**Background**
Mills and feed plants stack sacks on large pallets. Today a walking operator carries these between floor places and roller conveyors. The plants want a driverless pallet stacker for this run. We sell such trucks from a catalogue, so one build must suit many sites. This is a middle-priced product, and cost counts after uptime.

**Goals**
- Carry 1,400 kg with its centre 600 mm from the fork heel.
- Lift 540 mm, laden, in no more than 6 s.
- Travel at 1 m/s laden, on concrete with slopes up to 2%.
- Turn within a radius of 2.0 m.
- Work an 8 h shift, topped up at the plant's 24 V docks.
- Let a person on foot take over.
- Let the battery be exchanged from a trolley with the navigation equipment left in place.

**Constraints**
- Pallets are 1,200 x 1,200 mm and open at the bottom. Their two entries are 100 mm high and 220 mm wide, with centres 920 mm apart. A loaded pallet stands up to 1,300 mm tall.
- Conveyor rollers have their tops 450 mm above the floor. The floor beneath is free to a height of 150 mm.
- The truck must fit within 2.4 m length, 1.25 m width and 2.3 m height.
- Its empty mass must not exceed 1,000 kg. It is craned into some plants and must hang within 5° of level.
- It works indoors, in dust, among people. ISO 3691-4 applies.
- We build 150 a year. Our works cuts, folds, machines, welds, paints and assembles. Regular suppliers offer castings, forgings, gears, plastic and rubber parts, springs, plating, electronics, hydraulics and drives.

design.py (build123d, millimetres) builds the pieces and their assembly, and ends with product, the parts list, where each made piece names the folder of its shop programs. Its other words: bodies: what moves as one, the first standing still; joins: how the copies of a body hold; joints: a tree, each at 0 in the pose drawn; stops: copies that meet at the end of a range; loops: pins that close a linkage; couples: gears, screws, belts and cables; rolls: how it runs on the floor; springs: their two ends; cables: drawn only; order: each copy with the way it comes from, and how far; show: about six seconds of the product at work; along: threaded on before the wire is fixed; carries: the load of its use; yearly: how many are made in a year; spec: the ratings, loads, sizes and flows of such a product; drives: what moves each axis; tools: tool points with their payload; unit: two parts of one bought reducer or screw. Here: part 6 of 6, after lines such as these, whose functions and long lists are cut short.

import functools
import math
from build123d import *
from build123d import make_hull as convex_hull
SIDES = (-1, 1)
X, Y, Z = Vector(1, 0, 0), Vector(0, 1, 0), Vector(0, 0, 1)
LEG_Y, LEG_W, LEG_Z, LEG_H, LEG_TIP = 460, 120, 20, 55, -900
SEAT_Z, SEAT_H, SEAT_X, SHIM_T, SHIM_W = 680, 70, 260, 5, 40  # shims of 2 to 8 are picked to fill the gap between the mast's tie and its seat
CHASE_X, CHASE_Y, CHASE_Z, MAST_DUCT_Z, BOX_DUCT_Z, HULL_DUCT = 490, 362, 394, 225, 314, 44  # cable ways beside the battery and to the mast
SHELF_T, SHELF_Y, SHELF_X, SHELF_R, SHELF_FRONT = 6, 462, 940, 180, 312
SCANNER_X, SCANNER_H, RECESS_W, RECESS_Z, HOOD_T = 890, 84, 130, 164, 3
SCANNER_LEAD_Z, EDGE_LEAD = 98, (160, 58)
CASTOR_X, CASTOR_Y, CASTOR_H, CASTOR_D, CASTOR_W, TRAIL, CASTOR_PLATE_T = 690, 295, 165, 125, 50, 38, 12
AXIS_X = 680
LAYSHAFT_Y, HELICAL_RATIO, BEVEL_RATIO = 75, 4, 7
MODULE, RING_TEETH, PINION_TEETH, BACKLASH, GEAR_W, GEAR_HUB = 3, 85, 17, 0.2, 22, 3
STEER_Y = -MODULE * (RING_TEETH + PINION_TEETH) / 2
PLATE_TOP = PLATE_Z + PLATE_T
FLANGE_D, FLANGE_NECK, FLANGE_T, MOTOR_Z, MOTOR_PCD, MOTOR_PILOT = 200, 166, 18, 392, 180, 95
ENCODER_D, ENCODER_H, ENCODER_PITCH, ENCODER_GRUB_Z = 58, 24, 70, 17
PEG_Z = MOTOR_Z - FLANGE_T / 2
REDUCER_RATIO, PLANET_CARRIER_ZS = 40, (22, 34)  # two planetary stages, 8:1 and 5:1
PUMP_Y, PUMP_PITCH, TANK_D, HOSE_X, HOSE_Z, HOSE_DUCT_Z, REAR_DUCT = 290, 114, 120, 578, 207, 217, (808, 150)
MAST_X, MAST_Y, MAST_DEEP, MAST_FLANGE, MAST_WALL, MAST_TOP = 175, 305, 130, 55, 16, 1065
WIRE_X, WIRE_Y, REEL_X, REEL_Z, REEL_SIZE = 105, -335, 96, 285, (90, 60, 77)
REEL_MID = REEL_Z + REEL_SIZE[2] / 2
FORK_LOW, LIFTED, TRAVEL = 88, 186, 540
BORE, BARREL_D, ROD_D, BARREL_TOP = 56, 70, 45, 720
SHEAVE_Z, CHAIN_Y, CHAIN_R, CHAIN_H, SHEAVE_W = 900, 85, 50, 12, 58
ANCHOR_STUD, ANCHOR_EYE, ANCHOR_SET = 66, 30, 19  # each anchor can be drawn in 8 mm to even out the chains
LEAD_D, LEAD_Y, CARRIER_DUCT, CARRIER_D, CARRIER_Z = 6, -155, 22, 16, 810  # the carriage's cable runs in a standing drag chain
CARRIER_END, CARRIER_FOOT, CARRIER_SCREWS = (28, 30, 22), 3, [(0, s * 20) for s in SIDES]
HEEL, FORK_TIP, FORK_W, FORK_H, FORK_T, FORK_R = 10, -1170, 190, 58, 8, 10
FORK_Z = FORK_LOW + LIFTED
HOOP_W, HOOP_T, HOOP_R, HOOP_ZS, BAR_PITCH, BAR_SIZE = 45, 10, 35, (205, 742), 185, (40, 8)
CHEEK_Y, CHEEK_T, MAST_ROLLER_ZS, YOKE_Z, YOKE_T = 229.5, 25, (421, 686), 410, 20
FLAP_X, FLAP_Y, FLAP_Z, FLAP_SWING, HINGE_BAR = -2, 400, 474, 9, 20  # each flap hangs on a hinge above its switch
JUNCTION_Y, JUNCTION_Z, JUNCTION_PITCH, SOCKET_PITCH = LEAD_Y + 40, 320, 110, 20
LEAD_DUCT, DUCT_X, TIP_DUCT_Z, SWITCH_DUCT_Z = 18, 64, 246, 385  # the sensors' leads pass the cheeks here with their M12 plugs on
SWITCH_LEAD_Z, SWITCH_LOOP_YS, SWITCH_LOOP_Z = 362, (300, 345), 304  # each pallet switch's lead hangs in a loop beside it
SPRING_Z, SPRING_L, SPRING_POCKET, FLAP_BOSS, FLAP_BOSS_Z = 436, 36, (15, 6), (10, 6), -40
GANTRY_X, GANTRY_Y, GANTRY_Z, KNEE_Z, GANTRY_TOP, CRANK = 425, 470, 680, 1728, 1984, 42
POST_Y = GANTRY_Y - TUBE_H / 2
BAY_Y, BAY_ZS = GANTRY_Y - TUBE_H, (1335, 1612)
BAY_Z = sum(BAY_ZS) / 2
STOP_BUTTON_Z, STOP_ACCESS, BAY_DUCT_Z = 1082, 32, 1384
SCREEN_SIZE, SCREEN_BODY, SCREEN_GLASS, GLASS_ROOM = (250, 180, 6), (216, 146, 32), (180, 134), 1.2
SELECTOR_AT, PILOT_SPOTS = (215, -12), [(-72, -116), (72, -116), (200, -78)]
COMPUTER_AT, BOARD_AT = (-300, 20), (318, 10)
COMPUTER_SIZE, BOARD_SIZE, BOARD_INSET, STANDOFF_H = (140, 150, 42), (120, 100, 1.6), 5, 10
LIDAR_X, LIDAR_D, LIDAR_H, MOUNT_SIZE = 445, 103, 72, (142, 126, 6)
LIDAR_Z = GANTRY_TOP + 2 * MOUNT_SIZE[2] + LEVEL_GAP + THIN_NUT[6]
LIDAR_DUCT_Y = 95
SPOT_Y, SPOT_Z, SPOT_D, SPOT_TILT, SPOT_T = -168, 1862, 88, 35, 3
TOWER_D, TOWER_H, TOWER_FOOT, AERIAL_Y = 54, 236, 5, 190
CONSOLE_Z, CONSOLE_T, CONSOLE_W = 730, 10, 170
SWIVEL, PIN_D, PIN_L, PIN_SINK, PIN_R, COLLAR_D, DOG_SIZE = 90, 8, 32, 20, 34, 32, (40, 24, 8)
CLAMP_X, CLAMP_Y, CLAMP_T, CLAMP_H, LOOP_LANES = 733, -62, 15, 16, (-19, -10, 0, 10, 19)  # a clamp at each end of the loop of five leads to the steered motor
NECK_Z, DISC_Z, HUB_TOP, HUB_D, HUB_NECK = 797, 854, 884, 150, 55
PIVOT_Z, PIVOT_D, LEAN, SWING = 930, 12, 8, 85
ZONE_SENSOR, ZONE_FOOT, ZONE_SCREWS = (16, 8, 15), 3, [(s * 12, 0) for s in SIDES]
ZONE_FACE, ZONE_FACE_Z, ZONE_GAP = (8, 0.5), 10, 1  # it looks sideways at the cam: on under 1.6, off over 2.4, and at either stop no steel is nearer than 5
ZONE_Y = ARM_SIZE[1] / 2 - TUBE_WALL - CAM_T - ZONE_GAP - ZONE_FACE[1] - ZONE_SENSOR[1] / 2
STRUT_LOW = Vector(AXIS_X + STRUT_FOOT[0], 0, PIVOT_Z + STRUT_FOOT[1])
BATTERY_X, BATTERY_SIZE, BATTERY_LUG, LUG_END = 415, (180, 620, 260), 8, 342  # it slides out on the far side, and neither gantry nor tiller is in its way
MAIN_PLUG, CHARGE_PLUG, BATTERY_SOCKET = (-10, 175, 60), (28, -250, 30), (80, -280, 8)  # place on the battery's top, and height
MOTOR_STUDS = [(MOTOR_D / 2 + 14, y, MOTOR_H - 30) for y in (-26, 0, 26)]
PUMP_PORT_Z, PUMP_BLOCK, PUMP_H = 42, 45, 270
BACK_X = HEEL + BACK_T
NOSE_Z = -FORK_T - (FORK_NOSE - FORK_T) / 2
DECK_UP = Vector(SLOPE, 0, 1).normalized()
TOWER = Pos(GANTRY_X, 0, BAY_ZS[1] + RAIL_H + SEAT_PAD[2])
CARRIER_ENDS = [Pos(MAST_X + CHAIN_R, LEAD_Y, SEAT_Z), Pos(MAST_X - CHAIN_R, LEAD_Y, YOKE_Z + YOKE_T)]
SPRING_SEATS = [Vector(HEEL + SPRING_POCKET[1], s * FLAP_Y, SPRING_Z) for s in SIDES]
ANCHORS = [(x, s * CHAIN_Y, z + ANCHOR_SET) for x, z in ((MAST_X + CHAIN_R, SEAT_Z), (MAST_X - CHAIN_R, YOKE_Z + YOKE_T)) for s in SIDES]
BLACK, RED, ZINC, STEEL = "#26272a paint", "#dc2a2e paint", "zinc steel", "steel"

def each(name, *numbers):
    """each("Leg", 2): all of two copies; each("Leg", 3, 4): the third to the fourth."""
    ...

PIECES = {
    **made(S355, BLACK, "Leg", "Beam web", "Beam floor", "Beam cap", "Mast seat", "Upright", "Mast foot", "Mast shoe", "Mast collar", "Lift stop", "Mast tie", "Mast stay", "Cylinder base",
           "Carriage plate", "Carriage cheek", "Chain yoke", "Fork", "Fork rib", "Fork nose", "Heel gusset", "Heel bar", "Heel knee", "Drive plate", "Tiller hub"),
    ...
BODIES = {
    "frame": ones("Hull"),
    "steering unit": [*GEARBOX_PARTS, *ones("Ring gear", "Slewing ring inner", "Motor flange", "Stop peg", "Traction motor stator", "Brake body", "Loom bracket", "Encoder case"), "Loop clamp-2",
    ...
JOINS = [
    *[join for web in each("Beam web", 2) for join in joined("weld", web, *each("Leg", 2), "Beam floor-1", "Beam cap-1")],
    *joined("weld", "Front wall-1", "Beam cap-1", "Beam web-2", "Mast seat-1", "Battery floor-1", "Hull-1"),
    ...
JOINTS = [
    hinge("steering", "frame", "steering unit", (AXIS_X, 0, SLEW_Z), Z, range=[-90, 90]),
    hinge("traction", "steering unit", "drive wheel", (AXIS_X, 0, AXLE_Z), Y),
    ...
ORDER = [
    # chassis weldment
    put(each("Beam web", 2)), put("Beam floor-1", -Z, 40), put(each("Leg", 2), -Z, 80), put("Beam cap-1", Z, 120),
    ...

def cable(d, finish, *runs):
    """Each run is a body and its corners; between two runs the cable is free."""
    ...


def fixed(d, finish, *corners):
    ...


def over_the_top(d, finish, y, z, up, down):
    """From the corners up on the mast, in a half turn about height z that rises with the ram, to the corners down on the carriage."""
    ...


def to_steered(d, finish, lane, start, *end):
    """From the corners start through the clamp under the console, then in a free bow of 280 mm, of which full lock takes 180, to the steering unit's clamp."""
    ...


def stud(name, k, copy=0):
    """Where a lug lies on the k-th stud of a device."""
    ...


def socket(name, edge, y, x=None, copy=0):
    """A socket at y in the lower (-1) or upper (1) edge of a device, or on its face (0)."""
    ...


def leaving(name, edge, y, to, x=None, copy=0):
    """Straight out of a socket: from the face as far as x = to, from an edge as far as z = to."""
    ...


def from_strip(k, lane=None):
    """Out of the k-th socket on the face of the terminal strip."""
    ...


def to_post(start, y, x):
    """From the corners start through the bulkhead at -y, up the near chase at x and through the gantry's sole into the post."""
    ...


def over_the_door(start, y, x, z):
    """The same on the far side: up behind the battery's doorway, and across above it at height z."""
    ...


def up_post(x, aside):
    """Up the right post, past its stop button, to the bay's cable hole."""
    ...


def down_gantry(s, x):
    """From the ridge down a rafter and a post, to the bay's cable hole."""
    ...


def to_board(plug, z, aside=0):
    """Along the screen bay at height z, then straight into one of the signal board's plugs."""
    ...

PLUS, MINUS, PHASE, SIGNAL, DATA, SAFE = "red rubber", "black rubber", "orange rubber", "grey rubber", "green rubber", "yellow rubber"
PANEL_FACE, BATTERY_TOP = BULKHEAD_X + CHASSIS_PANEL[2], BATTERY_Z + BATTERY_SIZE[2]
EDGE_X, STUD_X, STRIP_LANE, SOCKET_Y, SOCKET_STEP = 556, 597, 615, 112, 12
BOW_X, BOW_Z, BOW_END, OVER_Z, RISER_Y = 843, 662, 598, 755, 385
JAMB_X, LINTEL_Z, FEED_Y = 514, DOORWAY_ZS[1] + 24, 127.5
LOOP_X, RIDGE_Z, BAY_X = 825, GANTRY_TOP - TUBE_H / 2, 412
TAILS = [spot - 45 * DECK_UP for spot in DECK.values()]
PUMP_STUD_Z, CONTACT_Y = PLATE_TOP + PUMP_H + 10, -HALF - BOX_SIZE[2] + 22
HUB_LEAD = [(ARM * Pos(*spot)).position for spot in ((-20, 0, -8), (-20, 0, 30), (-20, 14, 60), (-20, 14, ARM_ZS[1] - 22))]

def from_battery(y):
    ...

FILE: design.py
def to_charging_plug(x):
    _, y, rise = CHARGE_PLUG
    return (x, -330, BATTERY_TOP + rise + 38), (x, y, BATTERY_TOP + rise + 38), (x, y, BATTERY_TOP + rise)


CABLES = [
    *[over_the_top(CHAIN_H, "blackened steel", y, SHEAVE_Z, [(x, y, z + ANCHOR_EYE), (x, y, z + 2 * ANCHOR_EYE)], [(u, y, w + 2 * ANCHOR_EYE), (u, y, w + ANCHOR_EYE)]) for (x, y, z), (u, _, w) in zip(ANCHORS, ANCHORS[2:])],
    fixed(14, MINUS, (CASTOR_X - PUMP_BLOCK - 20, PUMP_Y, PLATE_TOP + PUMP_PORT_Z), (HOSE_X, PUMP_Y, PLATE_TOP + PUMP_PORT_Z), (HOSE_X, PUMP_Y, HOSE_DUCT_Z), (BATTERY_X, PUMP_Y, HOSE_DUCT_Z), (BATTERY_X, 0, HOSE_Z), (MAST_X + BARREL_D / 2 + 41, 0, HOSE_Z)),
    cable(1.5, STEEL, ("frame", (WIRE_X, WIRE_Y, REEL_Z + 91), (WIRE_X, WIRE_Y, REEL_Z + 120)), ("carriage", (WIRE_X, WIRE_Y, HOOP_ZS[1] - 40), (WIRE_X, WIRE_Y, HOOP_ZS[1] - 2))),
    # battery, fuse, main contactor and traction controller
    fixed(15, PLUS, *from_battery(200), stud("Fuse block", 1)),
    fixed(15, PLUS, stud("Fuse block", 0), stud("Main contactor", 1)),
    fixed(15, PLUS, stud("Main contactor", 0), stud("Traction controller", 3)),
    fixed(15, MINUS, *from_battery(150), stud("Minus post", 0)),
    fixed(15, MINUS, stud("Minus post", 0), stud("Traction controller", 4)),
    # pump
    fixed(10, PLUS, stud("Main contactor", 0), (STUD_X, 67, 565), (STUD_X, 260, 565), stud("Pump fuse", 0)),
    fixed(10, PLUS, stud("Pump fuse", 1), stud("Contactor", 0)),
    fixed(10, PLUS, stud("Contactor", 1), (STUD_X, 344, 700), (CASTOR_X, PUMP_Y + 25, 700), (CASTOR_X, PUMP_Y + 25, PUMP_STUD_Z)),
    fixed(10, MINUS, (CASTOR_X, PUMP_Y - 25, PUMP_STUD_Z), (CASTOR_X, PUMP_Y - 25, 700), (640, 150, 680), stud("Minus post", 0)),
    # charging contacts
    fixed(10, PLUS, (490, CONTACT_Y, 323), (490, -482, 323), (448, -450, 321), (448, -368, 321), (STUD_X, -368, 321), stud("Contactor", 0, 1)),
    fixed(10, PLUS, stud("Contactor", 1, 1), stud("Charging fuse", 1)),
    fixed(10, PLUS, stud("Charging fuse", 0), (STUD_X, -290, 410), (STUD_X, -355, 307), (455, -355, 307), (455, -330, 400), *to_charging_plug(455)),
    fixed(10, MINUS, (390, CONTACT_Y, 285), (390, -482, 285), (432, -450, 307), (432, -330, 307), *to_charging_plug(432)),
    # the loop to the steering unit: three phases, brake and encoder
    *[to_steered(8, PHASE, k + 1, [stud("Traction controller", k)], (AXIS_X + x, y, MOTOR_Z + z)) for k, (x, y, z) in enumerate(MOTOR_STUDS[::-1])],
    to_steered(5, SIGNAL, 4, leaving("Traction controller", 0, -332, STRIP_LANE), (AXIS_X + 61, -LOOP_LANES[4], BOW_END)),
    to_steered(5, DATA, 0, leaving("Traction controller", 0, -250, STRIP_LANE), (AXIS_X + 87, 55, BOW_END), (AXIS_X + 87, 55, BOW_Z - 2), (AXIS_X + 24.5, 15.5, BOW_Z - 2)),
    # steering amplifier and servo
    fixed(6, PLUS, stud("Main contactor", 0), (STUD_X, 41, 628), (573, -62, 628), stud("Steering fuse", 1)),
    fixed(6, PLUS, stud("Steering fuse", 0), (608, -62, 578), *leaving("Steering amplifier", 0, -115, 608)[::-1]),
    fixed(6, MINUS, *leaving("Steering amplifier", 0, -135, 620), (620, -238, 680), stud("Traction controller", 4)),
    fixed(8, PHASE, *leaving("Steering amplifier", 0, -160, STRIP_LANE), (STRIP_LANE, -228, 550), (AXIS_X, -228, 550), (AXIS_X, STEER_Y - 43, 550)),
    # control rail, key input, coils, and the links between the devices on the panel
    fixed(10, PLUS, stud("Fuse block", 0), stud("Control fuse", 1)),
    fixed(4, PLUS, stud("Control fuse", 0), *((x, FEED_Y, stud("Control fuse", 0)[2]) for x in (STUD_X, EDGE_X)), (EDGE_X, FEED_Y, 702), *leaving("Converter", 1, 18, 702)[::-1]),
    fixed(4, MINUS, stud("Minus post", 0), (STUD_X, 124, 710), (EDGE_X, 124, 710), *leaving("Converter", 1, 6, 710)[::-1]),
    fixed(4, SIGNAL, *leaving("Converter", 1, -12, 702), (EDGE_X, -205, 702), (EDGE_X, -205, 520), *leaving("Traction controller", -1, -235, 520)[::-1]),
    fixed(6, SIGNAL, *leaving("Converter", -1, 15, 510), *leaving("Terminal strip", 1, 80, 510)[::-1]),
    *[fixed(4, SIGNAL, socket(name, -1, y), socket("Terminal strip", 1, y)) for name, y in (("Main contactor", 100), ("Contactor", 320))],
    fixed(4, SIGNAL, *leaving("Contactor", -1, -345, 418, 564, 1), *leaving("Terminal strip", -1, 80, 418, 564)[::-1]),
    *[fixed(6, SAFE, socket(name, -1, y), socket("Safety controller", 1, y)) for name, y in (("Traction controller", -246), ("Steering amplifier", -140))],
    fixed(6, SIGNAL, *leaving("Terminal strip", -1, 80, 415, 548), *leaving("Input and output module", -1, 20, 415, 548)[::-1]),
    fixed(8, SAFE, *leaving("Terminal strip", -1, 92, 407, 549), *leaving("Safety controller", -1, -120, 407, 549)[::-1]),
    # from the terminal strip: tiller head, zone sensor, angle sensor, scanner, safety edge, home sensor and lowering valve
    cable(5, SIGNAL, ("frame", *from_strip(0), (STRIP_LANE, SOCKET_Y, 682), (AXIS_X - 3, 0, 682), (AXIS_X - 3, 0, CONSOLE_Z)), ("tiller turret", (AXIS_X - 3, 0, NECK_Z), (AXIS_X - 3, 0, HUB_TOP)), ("tiller", *HUB_LEAD)),
    cable(3, SAFE, ("frame", *from_strip(1), (STRIP_LANE, 124, 682), (AXIS_X + 3, 0, 682), (AXIS_X + 3, 0, CONSOLE_Z)),
          ("tiller turret", (AXIS_X + 3, -2, NECK_Z), (AXIS_X + 3, -2, HUB_TOP + ZONE_FACE_Z), (AXIS_X + 3, ZONE_Y - ZONE_SENSOR[1] / 2, HUB_TOP + ZONE_FACE_Z))),
    fixed(5, DATA, *from_strip(2), (STRIP_LANE, 136, 708), (AXIS_X, 136, 708), (AXIS_X, ENCODER_D / 2, 708)),
    fixed(5, SAFE, *from_strip(3, REAR_DUCT[0]), (REAR_DUCT[0], 148, 300), (LOOP_X + 5, 148, SCANNER_LEAD_Z), (LOOP_X + 5, 0, SCANNER_LEAD_Z), (SCANNER_X - 35, 0, SCANNER_LEAD_Z)),
    fixed(4, SAFE, *from_strip(4, REAR_DUCT[0]), (REAR_DUCT[0], EDGE_LEAD[0], 300), (LOOP_X, *EDGE_LEAD), (SHELF_X, *EDGE_LEAD)),
    fixed(4, SIGNAL, *from_strip(8, AXIS_X), (AXIS_X, 208, 420), (AXIS_X, 200, PEG_Z), (AXIS_X, 177, PEG_Z)),
    fixed(5, SIGNAL, *from_strip(9, 810), (810, 220, 408), (810, PUMP_Y - 20, 408), (CASTOR_X + PUMP_BLOCK + 52, PUMP_Y - 20, 408)),
    # the deck's loom: its bow lets the cover slide back until its one plug can be pulled
    fixed(7, SIGNAL, *from_strip(10), (STRIP_LANE, 215, 560), (835, 215, 560), (835, 215, 690), (TAILS[0].X, TAILS[0].Y, 690), TAILS[0]),
    *[fixed(4, SIGNAL, a + 8 * DECK_UP + 9.5 * (b - a).normalized(), b + 8 * DECK_UP - 9.5 * (b - a).normalized()) for a, b in zip(TAILS, TAILS[1:])],
    # battery management, height encoder, and the carriage's lead in its drag chain
    fixed(5, DATA, *leaving("Input and output module", -1, -50, CHASE_Z), (EDGE_X, 11 - CHASE_Y, CHASE_Z), *((BATTERY_X + BATTERY_SOCKET[0], y, z) for y, z in (
        (11 - CHASE_Y, CHASE_Z), (11 - CHASE_Y, BATTERY_TOP + 40), (BATTERY_SOCKET[1], BATTERY_TOP + 40), (BATTERY_SOCKET[1], BATTERY_TOP + BATTERY_SOCKET[2])))),
    fixed(5, DATA, *leaving("Input and output module", -1, -62, CHASE_Z - 8, 548), (548, -CHASE_Y, CHASE_Z - 8), (385, 4 - CHASE_Y, CHASE_Z - 8), (335, WIRE_Y, REEL_MID), (REEL_X + REEL_SIZE[0] + 36, WIRE_Y, REEL_MID)),
    over_the_top(LEAD_D, SIGNAL, LEAD_Y, CARRIER_Z,
                 [*leaving("Terminal strip", -1, 104, 409, 558), (558, -CHASE_Y, CHASE_Z + 10), (CHASE_X, -CHASE_Y, CHASE_Z + 10), (BATTERY_X, -CHASE_Y - 10, CHASE_Z + 10), (BATTERY_X, -CHASE_Y - 10, MAST_DUCT_Z),
                  (360, LEAD_Y, MAST_DUCT_Z), (MAST_X + CHAIN_R, LEAD_Y, MAST_DUCT_Z), (MAST_X + CHAIN_R, LEAD_Y, SEAT_Z + CARRIER_END[2])],
                 [(MAST_X - CHAIN_R, LEAD_Y, YOKE_Z + YOKE_T + CARRIER_END[2]), (MAST_X - CHAIN_R, LEAD_Y, YOKE_Z - 15), (92, LEAD_Y, YOKE_Z - 38), (92, LEAD_Y, JUNCTION_Z), (BACK_X + 30, LEAD_Y, JUNCTION_Z)]),
    over_the_top(CARRIER_D, "black plastic", LEAD_Y, CARRIER_Z, *[[end.position + rise * Z for rise in (10, CARRIER_END[2])[::way]] for end, way in zip(CARRIER_ENDS, (1, -1))]),
    *[cable(4, SIGNAL, ("carriage", (BACK_X + 30, y, JUNCTION_Z), (85, y, JUNCTION_Z), (85, y, SWITCH_DUCT_Z), (DUCT_X, y + 40 * s, SWITCH_DUCT_Z), *((DUCT_X, s * v, z) for v, z in (
        (SWITCH_LOOP_YS[0], SWITCH_DUCT_Z), (SWITCH_LOOP_YS[0], SWITCH_LOOP_Z), (SWITCH_LOOP_YS[1], SWITCH_LOOP_Z), (SWITCH_LOOP_YS[1], SWITCH_LEAD_Z), (FLAP_Y - 20, SWITCH_LEAD_Z)))))
      for s, y in zip(SIDES, (JUNCTION_Y - SOCKET_PITCH, JUNCTION_Y + 2 * SOCKET_PITCH))],
    *[cable(4, SAFE, ("carriage", (BACK_X + 30, y, JUNCTION_Z), (85, y, JUNCTION_Z), (85, y, TIP_DUCT_Z), (DUCT_X, y + 40 * s, TIP_DUCT_Z), (DUCT_X, s * 395, TIP_DUCT_Z), (20, s * 395, FORK_Z - 14), (-10, s * 395, FORK_Z - 14),
                      (-50, s * 384, FORK_Z - 16), (-1000, s * 384, FORK_Z - 16), (-1080, s * LEG_Y, FORK_Z + NOSE_Z), (FORK_TIP + 42, s * LEG_Y, FORK_Z + NOSE_Z))) for s, y in zip(SIDES, (JUNCTION_Y, JUNCTION_Y + SOCKET_PITCH))],
    # to the gantry: trunk, both stop buttons and the selector
    fixed(8, SIGNAL, *over_the_door(leaving("Terminal strip", -1, 305, CHASE_Z - 6, 564), CHASE_Y, GANTRY_X - 6, LINTEL_Z), *up_post(GANTRY_X - 6, -21), *to_board("trunk", BAY_DUCT_Z - 4)),
    fixed(4, SAFE, *to_post(leaving("Safety controller", -1, -240, CHASE_Z + 2, 564), CHASE_Y + 10, GANTRY_X + 1), (GANTRY_X + 1, 2 - POST_Y, STOP_BUTTON_Z - 9.5)),
    fixed(4, SAFE, *over_the_door(leaving("Terminal strip", -1, 316, CHASE_Z + 2, 564), CHASE_Y + 10, GANTRY_X + 1, LINTEL_Z + 12), (GANTRY_X + 1, POST_Y - 2, STOP_BUTTON_Z - 9.5)),
    fixed(4, SAFE, *over_the_door(leaving("Terminal strip", -1, 326, CHASE_Z + 8, 550), CHASE_Y - 10, GANTRY_X + 7, LINTEL_Z + 22), *up_post(GANTRY_X + 7, 21),
          (GANTRY_X + 3, SELECTOR_AT[0], BAY_DUCT_Z - 4), (GANTRY_X + 3, SELECTOR_AT[0], BAY_Z + SELECTOR_AT[1] - 9.5)),
    # the screen bay
    fixed(6, DATA, (LIDAR_X - 10.6, 50.4, LIDAR_Z + 8), (GANTRY_X, LIDAR_DUCT_Y, LIDAR_Z + 8), (GANTRY_X, LIDAR_DUCT_Y, RIDGE_Z), *down_gantry(-1, GANTRY_X + 6), (BAY_X + 6, -330, BAY_DUCT_Z + 7), (BAY_X + 6, -330, 1418.5)),
    fixed(4, SIGNAL, (GANTRY_X, SPOT_Y, SPOT_Z + 43), (GANTRY_X, SPOT_Y, RIDGE_Z - 7), (GANTRY_X - 10, 0, RIDGE_Z), *down_gantry(1, GANTRY_X - 6), *to_board("spot", BAY_DUCT_Z + 7)),
    fixed(5, SIGNAL, TOWER.position, (GANTRY_X, 0, 1590), *to_board("tower", 1590)),
    fixed(3, MINUS, (GANTRY_X, AERIAL_Y, BAY_ZS[1]), (GANTRY_X, AERIAL_Y, 1600), (BAY_X - 8, 100, 1600), (BAY_X - 8, -330, 1600), (BAY_X - 8, -330, 1568.5)),
    fixed(6, SIGNAL, *to_board("computer", 1578)[::-1], (BAY_X, -150, 1578), (BAY_X, -270, 1594), (BAY_X, -270, 1568.5)),
    fixed(5, DATA, (GANTRY_X + 5, COMPUTER_AT[0] + COMPUTER_SIZE[0] / 2, BAY_Z), (GANTRY_X + 5, -SCREEN_BODY[0] / 2, BAY_Z)),
    *[fixed(3, SIGNAL, (428, y, BAY_Z + z), (BAY_X - 4 + 4 * k, y, BAY_Z + z), *to_board("pilot", BAY_Z + z - 4 * (k == 0), 4 - 4 * k)) for k, (y, z) in enumerate(PILOT_SPOTS)],
]

product = {
    "name": "Driverless pallet stacker",
    "yearly": 150,
    "pieces": PIECES,
    "bodies": BODIES,
    "joins": JOINS,
    "joints": JOINTS,
    "stops": [
        {"joint": "lift", "at": -LIFTED, "between": ["Carriage cheek-1", "Mast foot-1"]},
        {"joint": "lift", "at": TRAVEL - LIFTED, "between": ["Carriage cheek-1", "Lift stop-1"]},
        *[{"joint": "tiller swivel", "at": s * SWIVEL, "between": ["Swivel dog-1", f"Swivel stop-{k}"]} for k, s in enumerate(SIDES, 1)],
        {"joint": "ram", "at": -LIFTED / 2, "between": ["Piston-1", "Cylinder base-1"]},
        {"joint": "ram", "at": (TRAVEL - LIFTED) / 2, "between": ["Piston-1", "Gland-1"]},
        *[{"joint": "tiller", "at": angle, "between": ["Tiller arm-1", "Tiller stop bar-1"]} for angle in (0, SWING)],
        *[{"joint": f"flap {k}", "at": angle, "between": [f"Pallet flap-{k}", "Carriage plate-1"]} for k in (1, 2) for angle in (0, FLAP_SWING)],
    ],
    "loops": [{"between": ["gas spring rod", "tiller turret"], "at": list(STRUT_LOW), "axis": list(Y)}],
    "couples": [
        {"follows": "pinion", "drive": "steering", "ratio": -RING_TEETH / PINION_TEETH, "between": ["Pinion-1", "Ring gear-1"]},
        {"follows": "steering rotor", "drive": "pinion", "ratio": REDUCER_RATIO, "between": ["Steering motor rotor-1", "Steering motor shaft-1"], "unit": True},
        {"follows": "layshaft", "drive": "traction", "ratio": BEVEL_RATIO, "between": ["Gearbox layshaft-1", "Gearbox wheel shaft-1"], "unit": True},
        {"follows": "motor rotor", "drive": "layshaft", "ratio": -HELICAL_RATIO, "between": ["Gearbox input shaft-1", "Gearbox layshaft-1"], "unit": True},
        {"follows": "ram", "drive": "lift", "ratio": 0.5, "cable": True},
    ],
    "springs": [{"copy": f"Flap spring-{k}", "from": ["carriage", list(seat)], "to": [f"flap {k}", list(seat - SPRING_L * X)]} for k, seat in enumerate(SPRING_SEATS, 1)],
    "rolls": {"along": list(X), "driven_by": "traction",
              "wheels": [["traction", "Drive wheel tyre-1"], *[[f"load roller {k}", f"Load roller tyre-{k}"] for k in range(1, 5)], *[[f"castor wheel {k}", f"Castor tyre-{k}"] for k in (1, 2)]]},
    "drives": [
        {"joint": "steering", "by": ["Steering motor-1", "Steering motor rotor-1"], "rated": 220, "peak": 600, "speed": 60, "brake": False},  # 1.27 N m x 200 x 0.87
        {"joint": "traction", "by": ["Traction motor stator-1", "Traction motor rotor-1"], "rated": 125, "peak": 300, "speed": 643, "brake": True},  # 4.8 N m x 28 x 0.93; 1.3 m/s
        # 140 and 150 bar on the 56 bore, halved by the chains. The cylinder drives the ram, which the carriage follows, and the brake is the pack's check valve
        {"joint": "lift", "by": ["Cylinder tube-1", "Rod-1"], "rated": 16500, "peak": 17500, "speed": 115, "brake": True},
    ],
    "tools": [{"on": "Fork-1", "at": [HEEL - 600, 0, FORK_Z], "payload_kg": 1400}],
    "carries": [{"on": each("Fork", 2), "newtons": 13730}],
    "cables": CABLES,
    "order": ORDER,
    "show": [
        {"move": {"lift": -LIFTED}, "seconds": 1},
        {"move": {"traction": -400}, "seconds": 1.2},
        {"move": {"lift": TRAVEL - LIFTED, "flap 1": FLAP_SWING, "flap 2": FLAP_SWING}, "light": True, "seconds": 1.8},
        {"move": {"traction": 0, "lift": 0}, "seconds": 1.2},
        {"move": {"steering": 80, "tiller swivel": 45, "tiller": 55}, "seconds": 1},
        {"move": {"steering": 0, "tiller swivel": 0, "tiller": 0, "flap 1": 0, "flap 2": 0}, "seconds": 0.8},
    ],
    "spec": {"grams": 900000,
             "size": [2140, 1110, 2080], "volts": 24, "run_hours": 8, "work": [{"drive": "lift", "by": "fluid", "out": "lift", "travel": TRAVEL, "newtons": 13730, "rated": 16500}],
             "loads": [{"joint": "tiller", "newtons": 400}, {"joint": "tiller swivel", "newtons": 400}, {"in": "Cylinder tube-1", "bar": 150},
                       *[{"on": eye, "newtons": 4900, "way": list(Z)} for eye in each("Lifting eye", 2)]]},
}
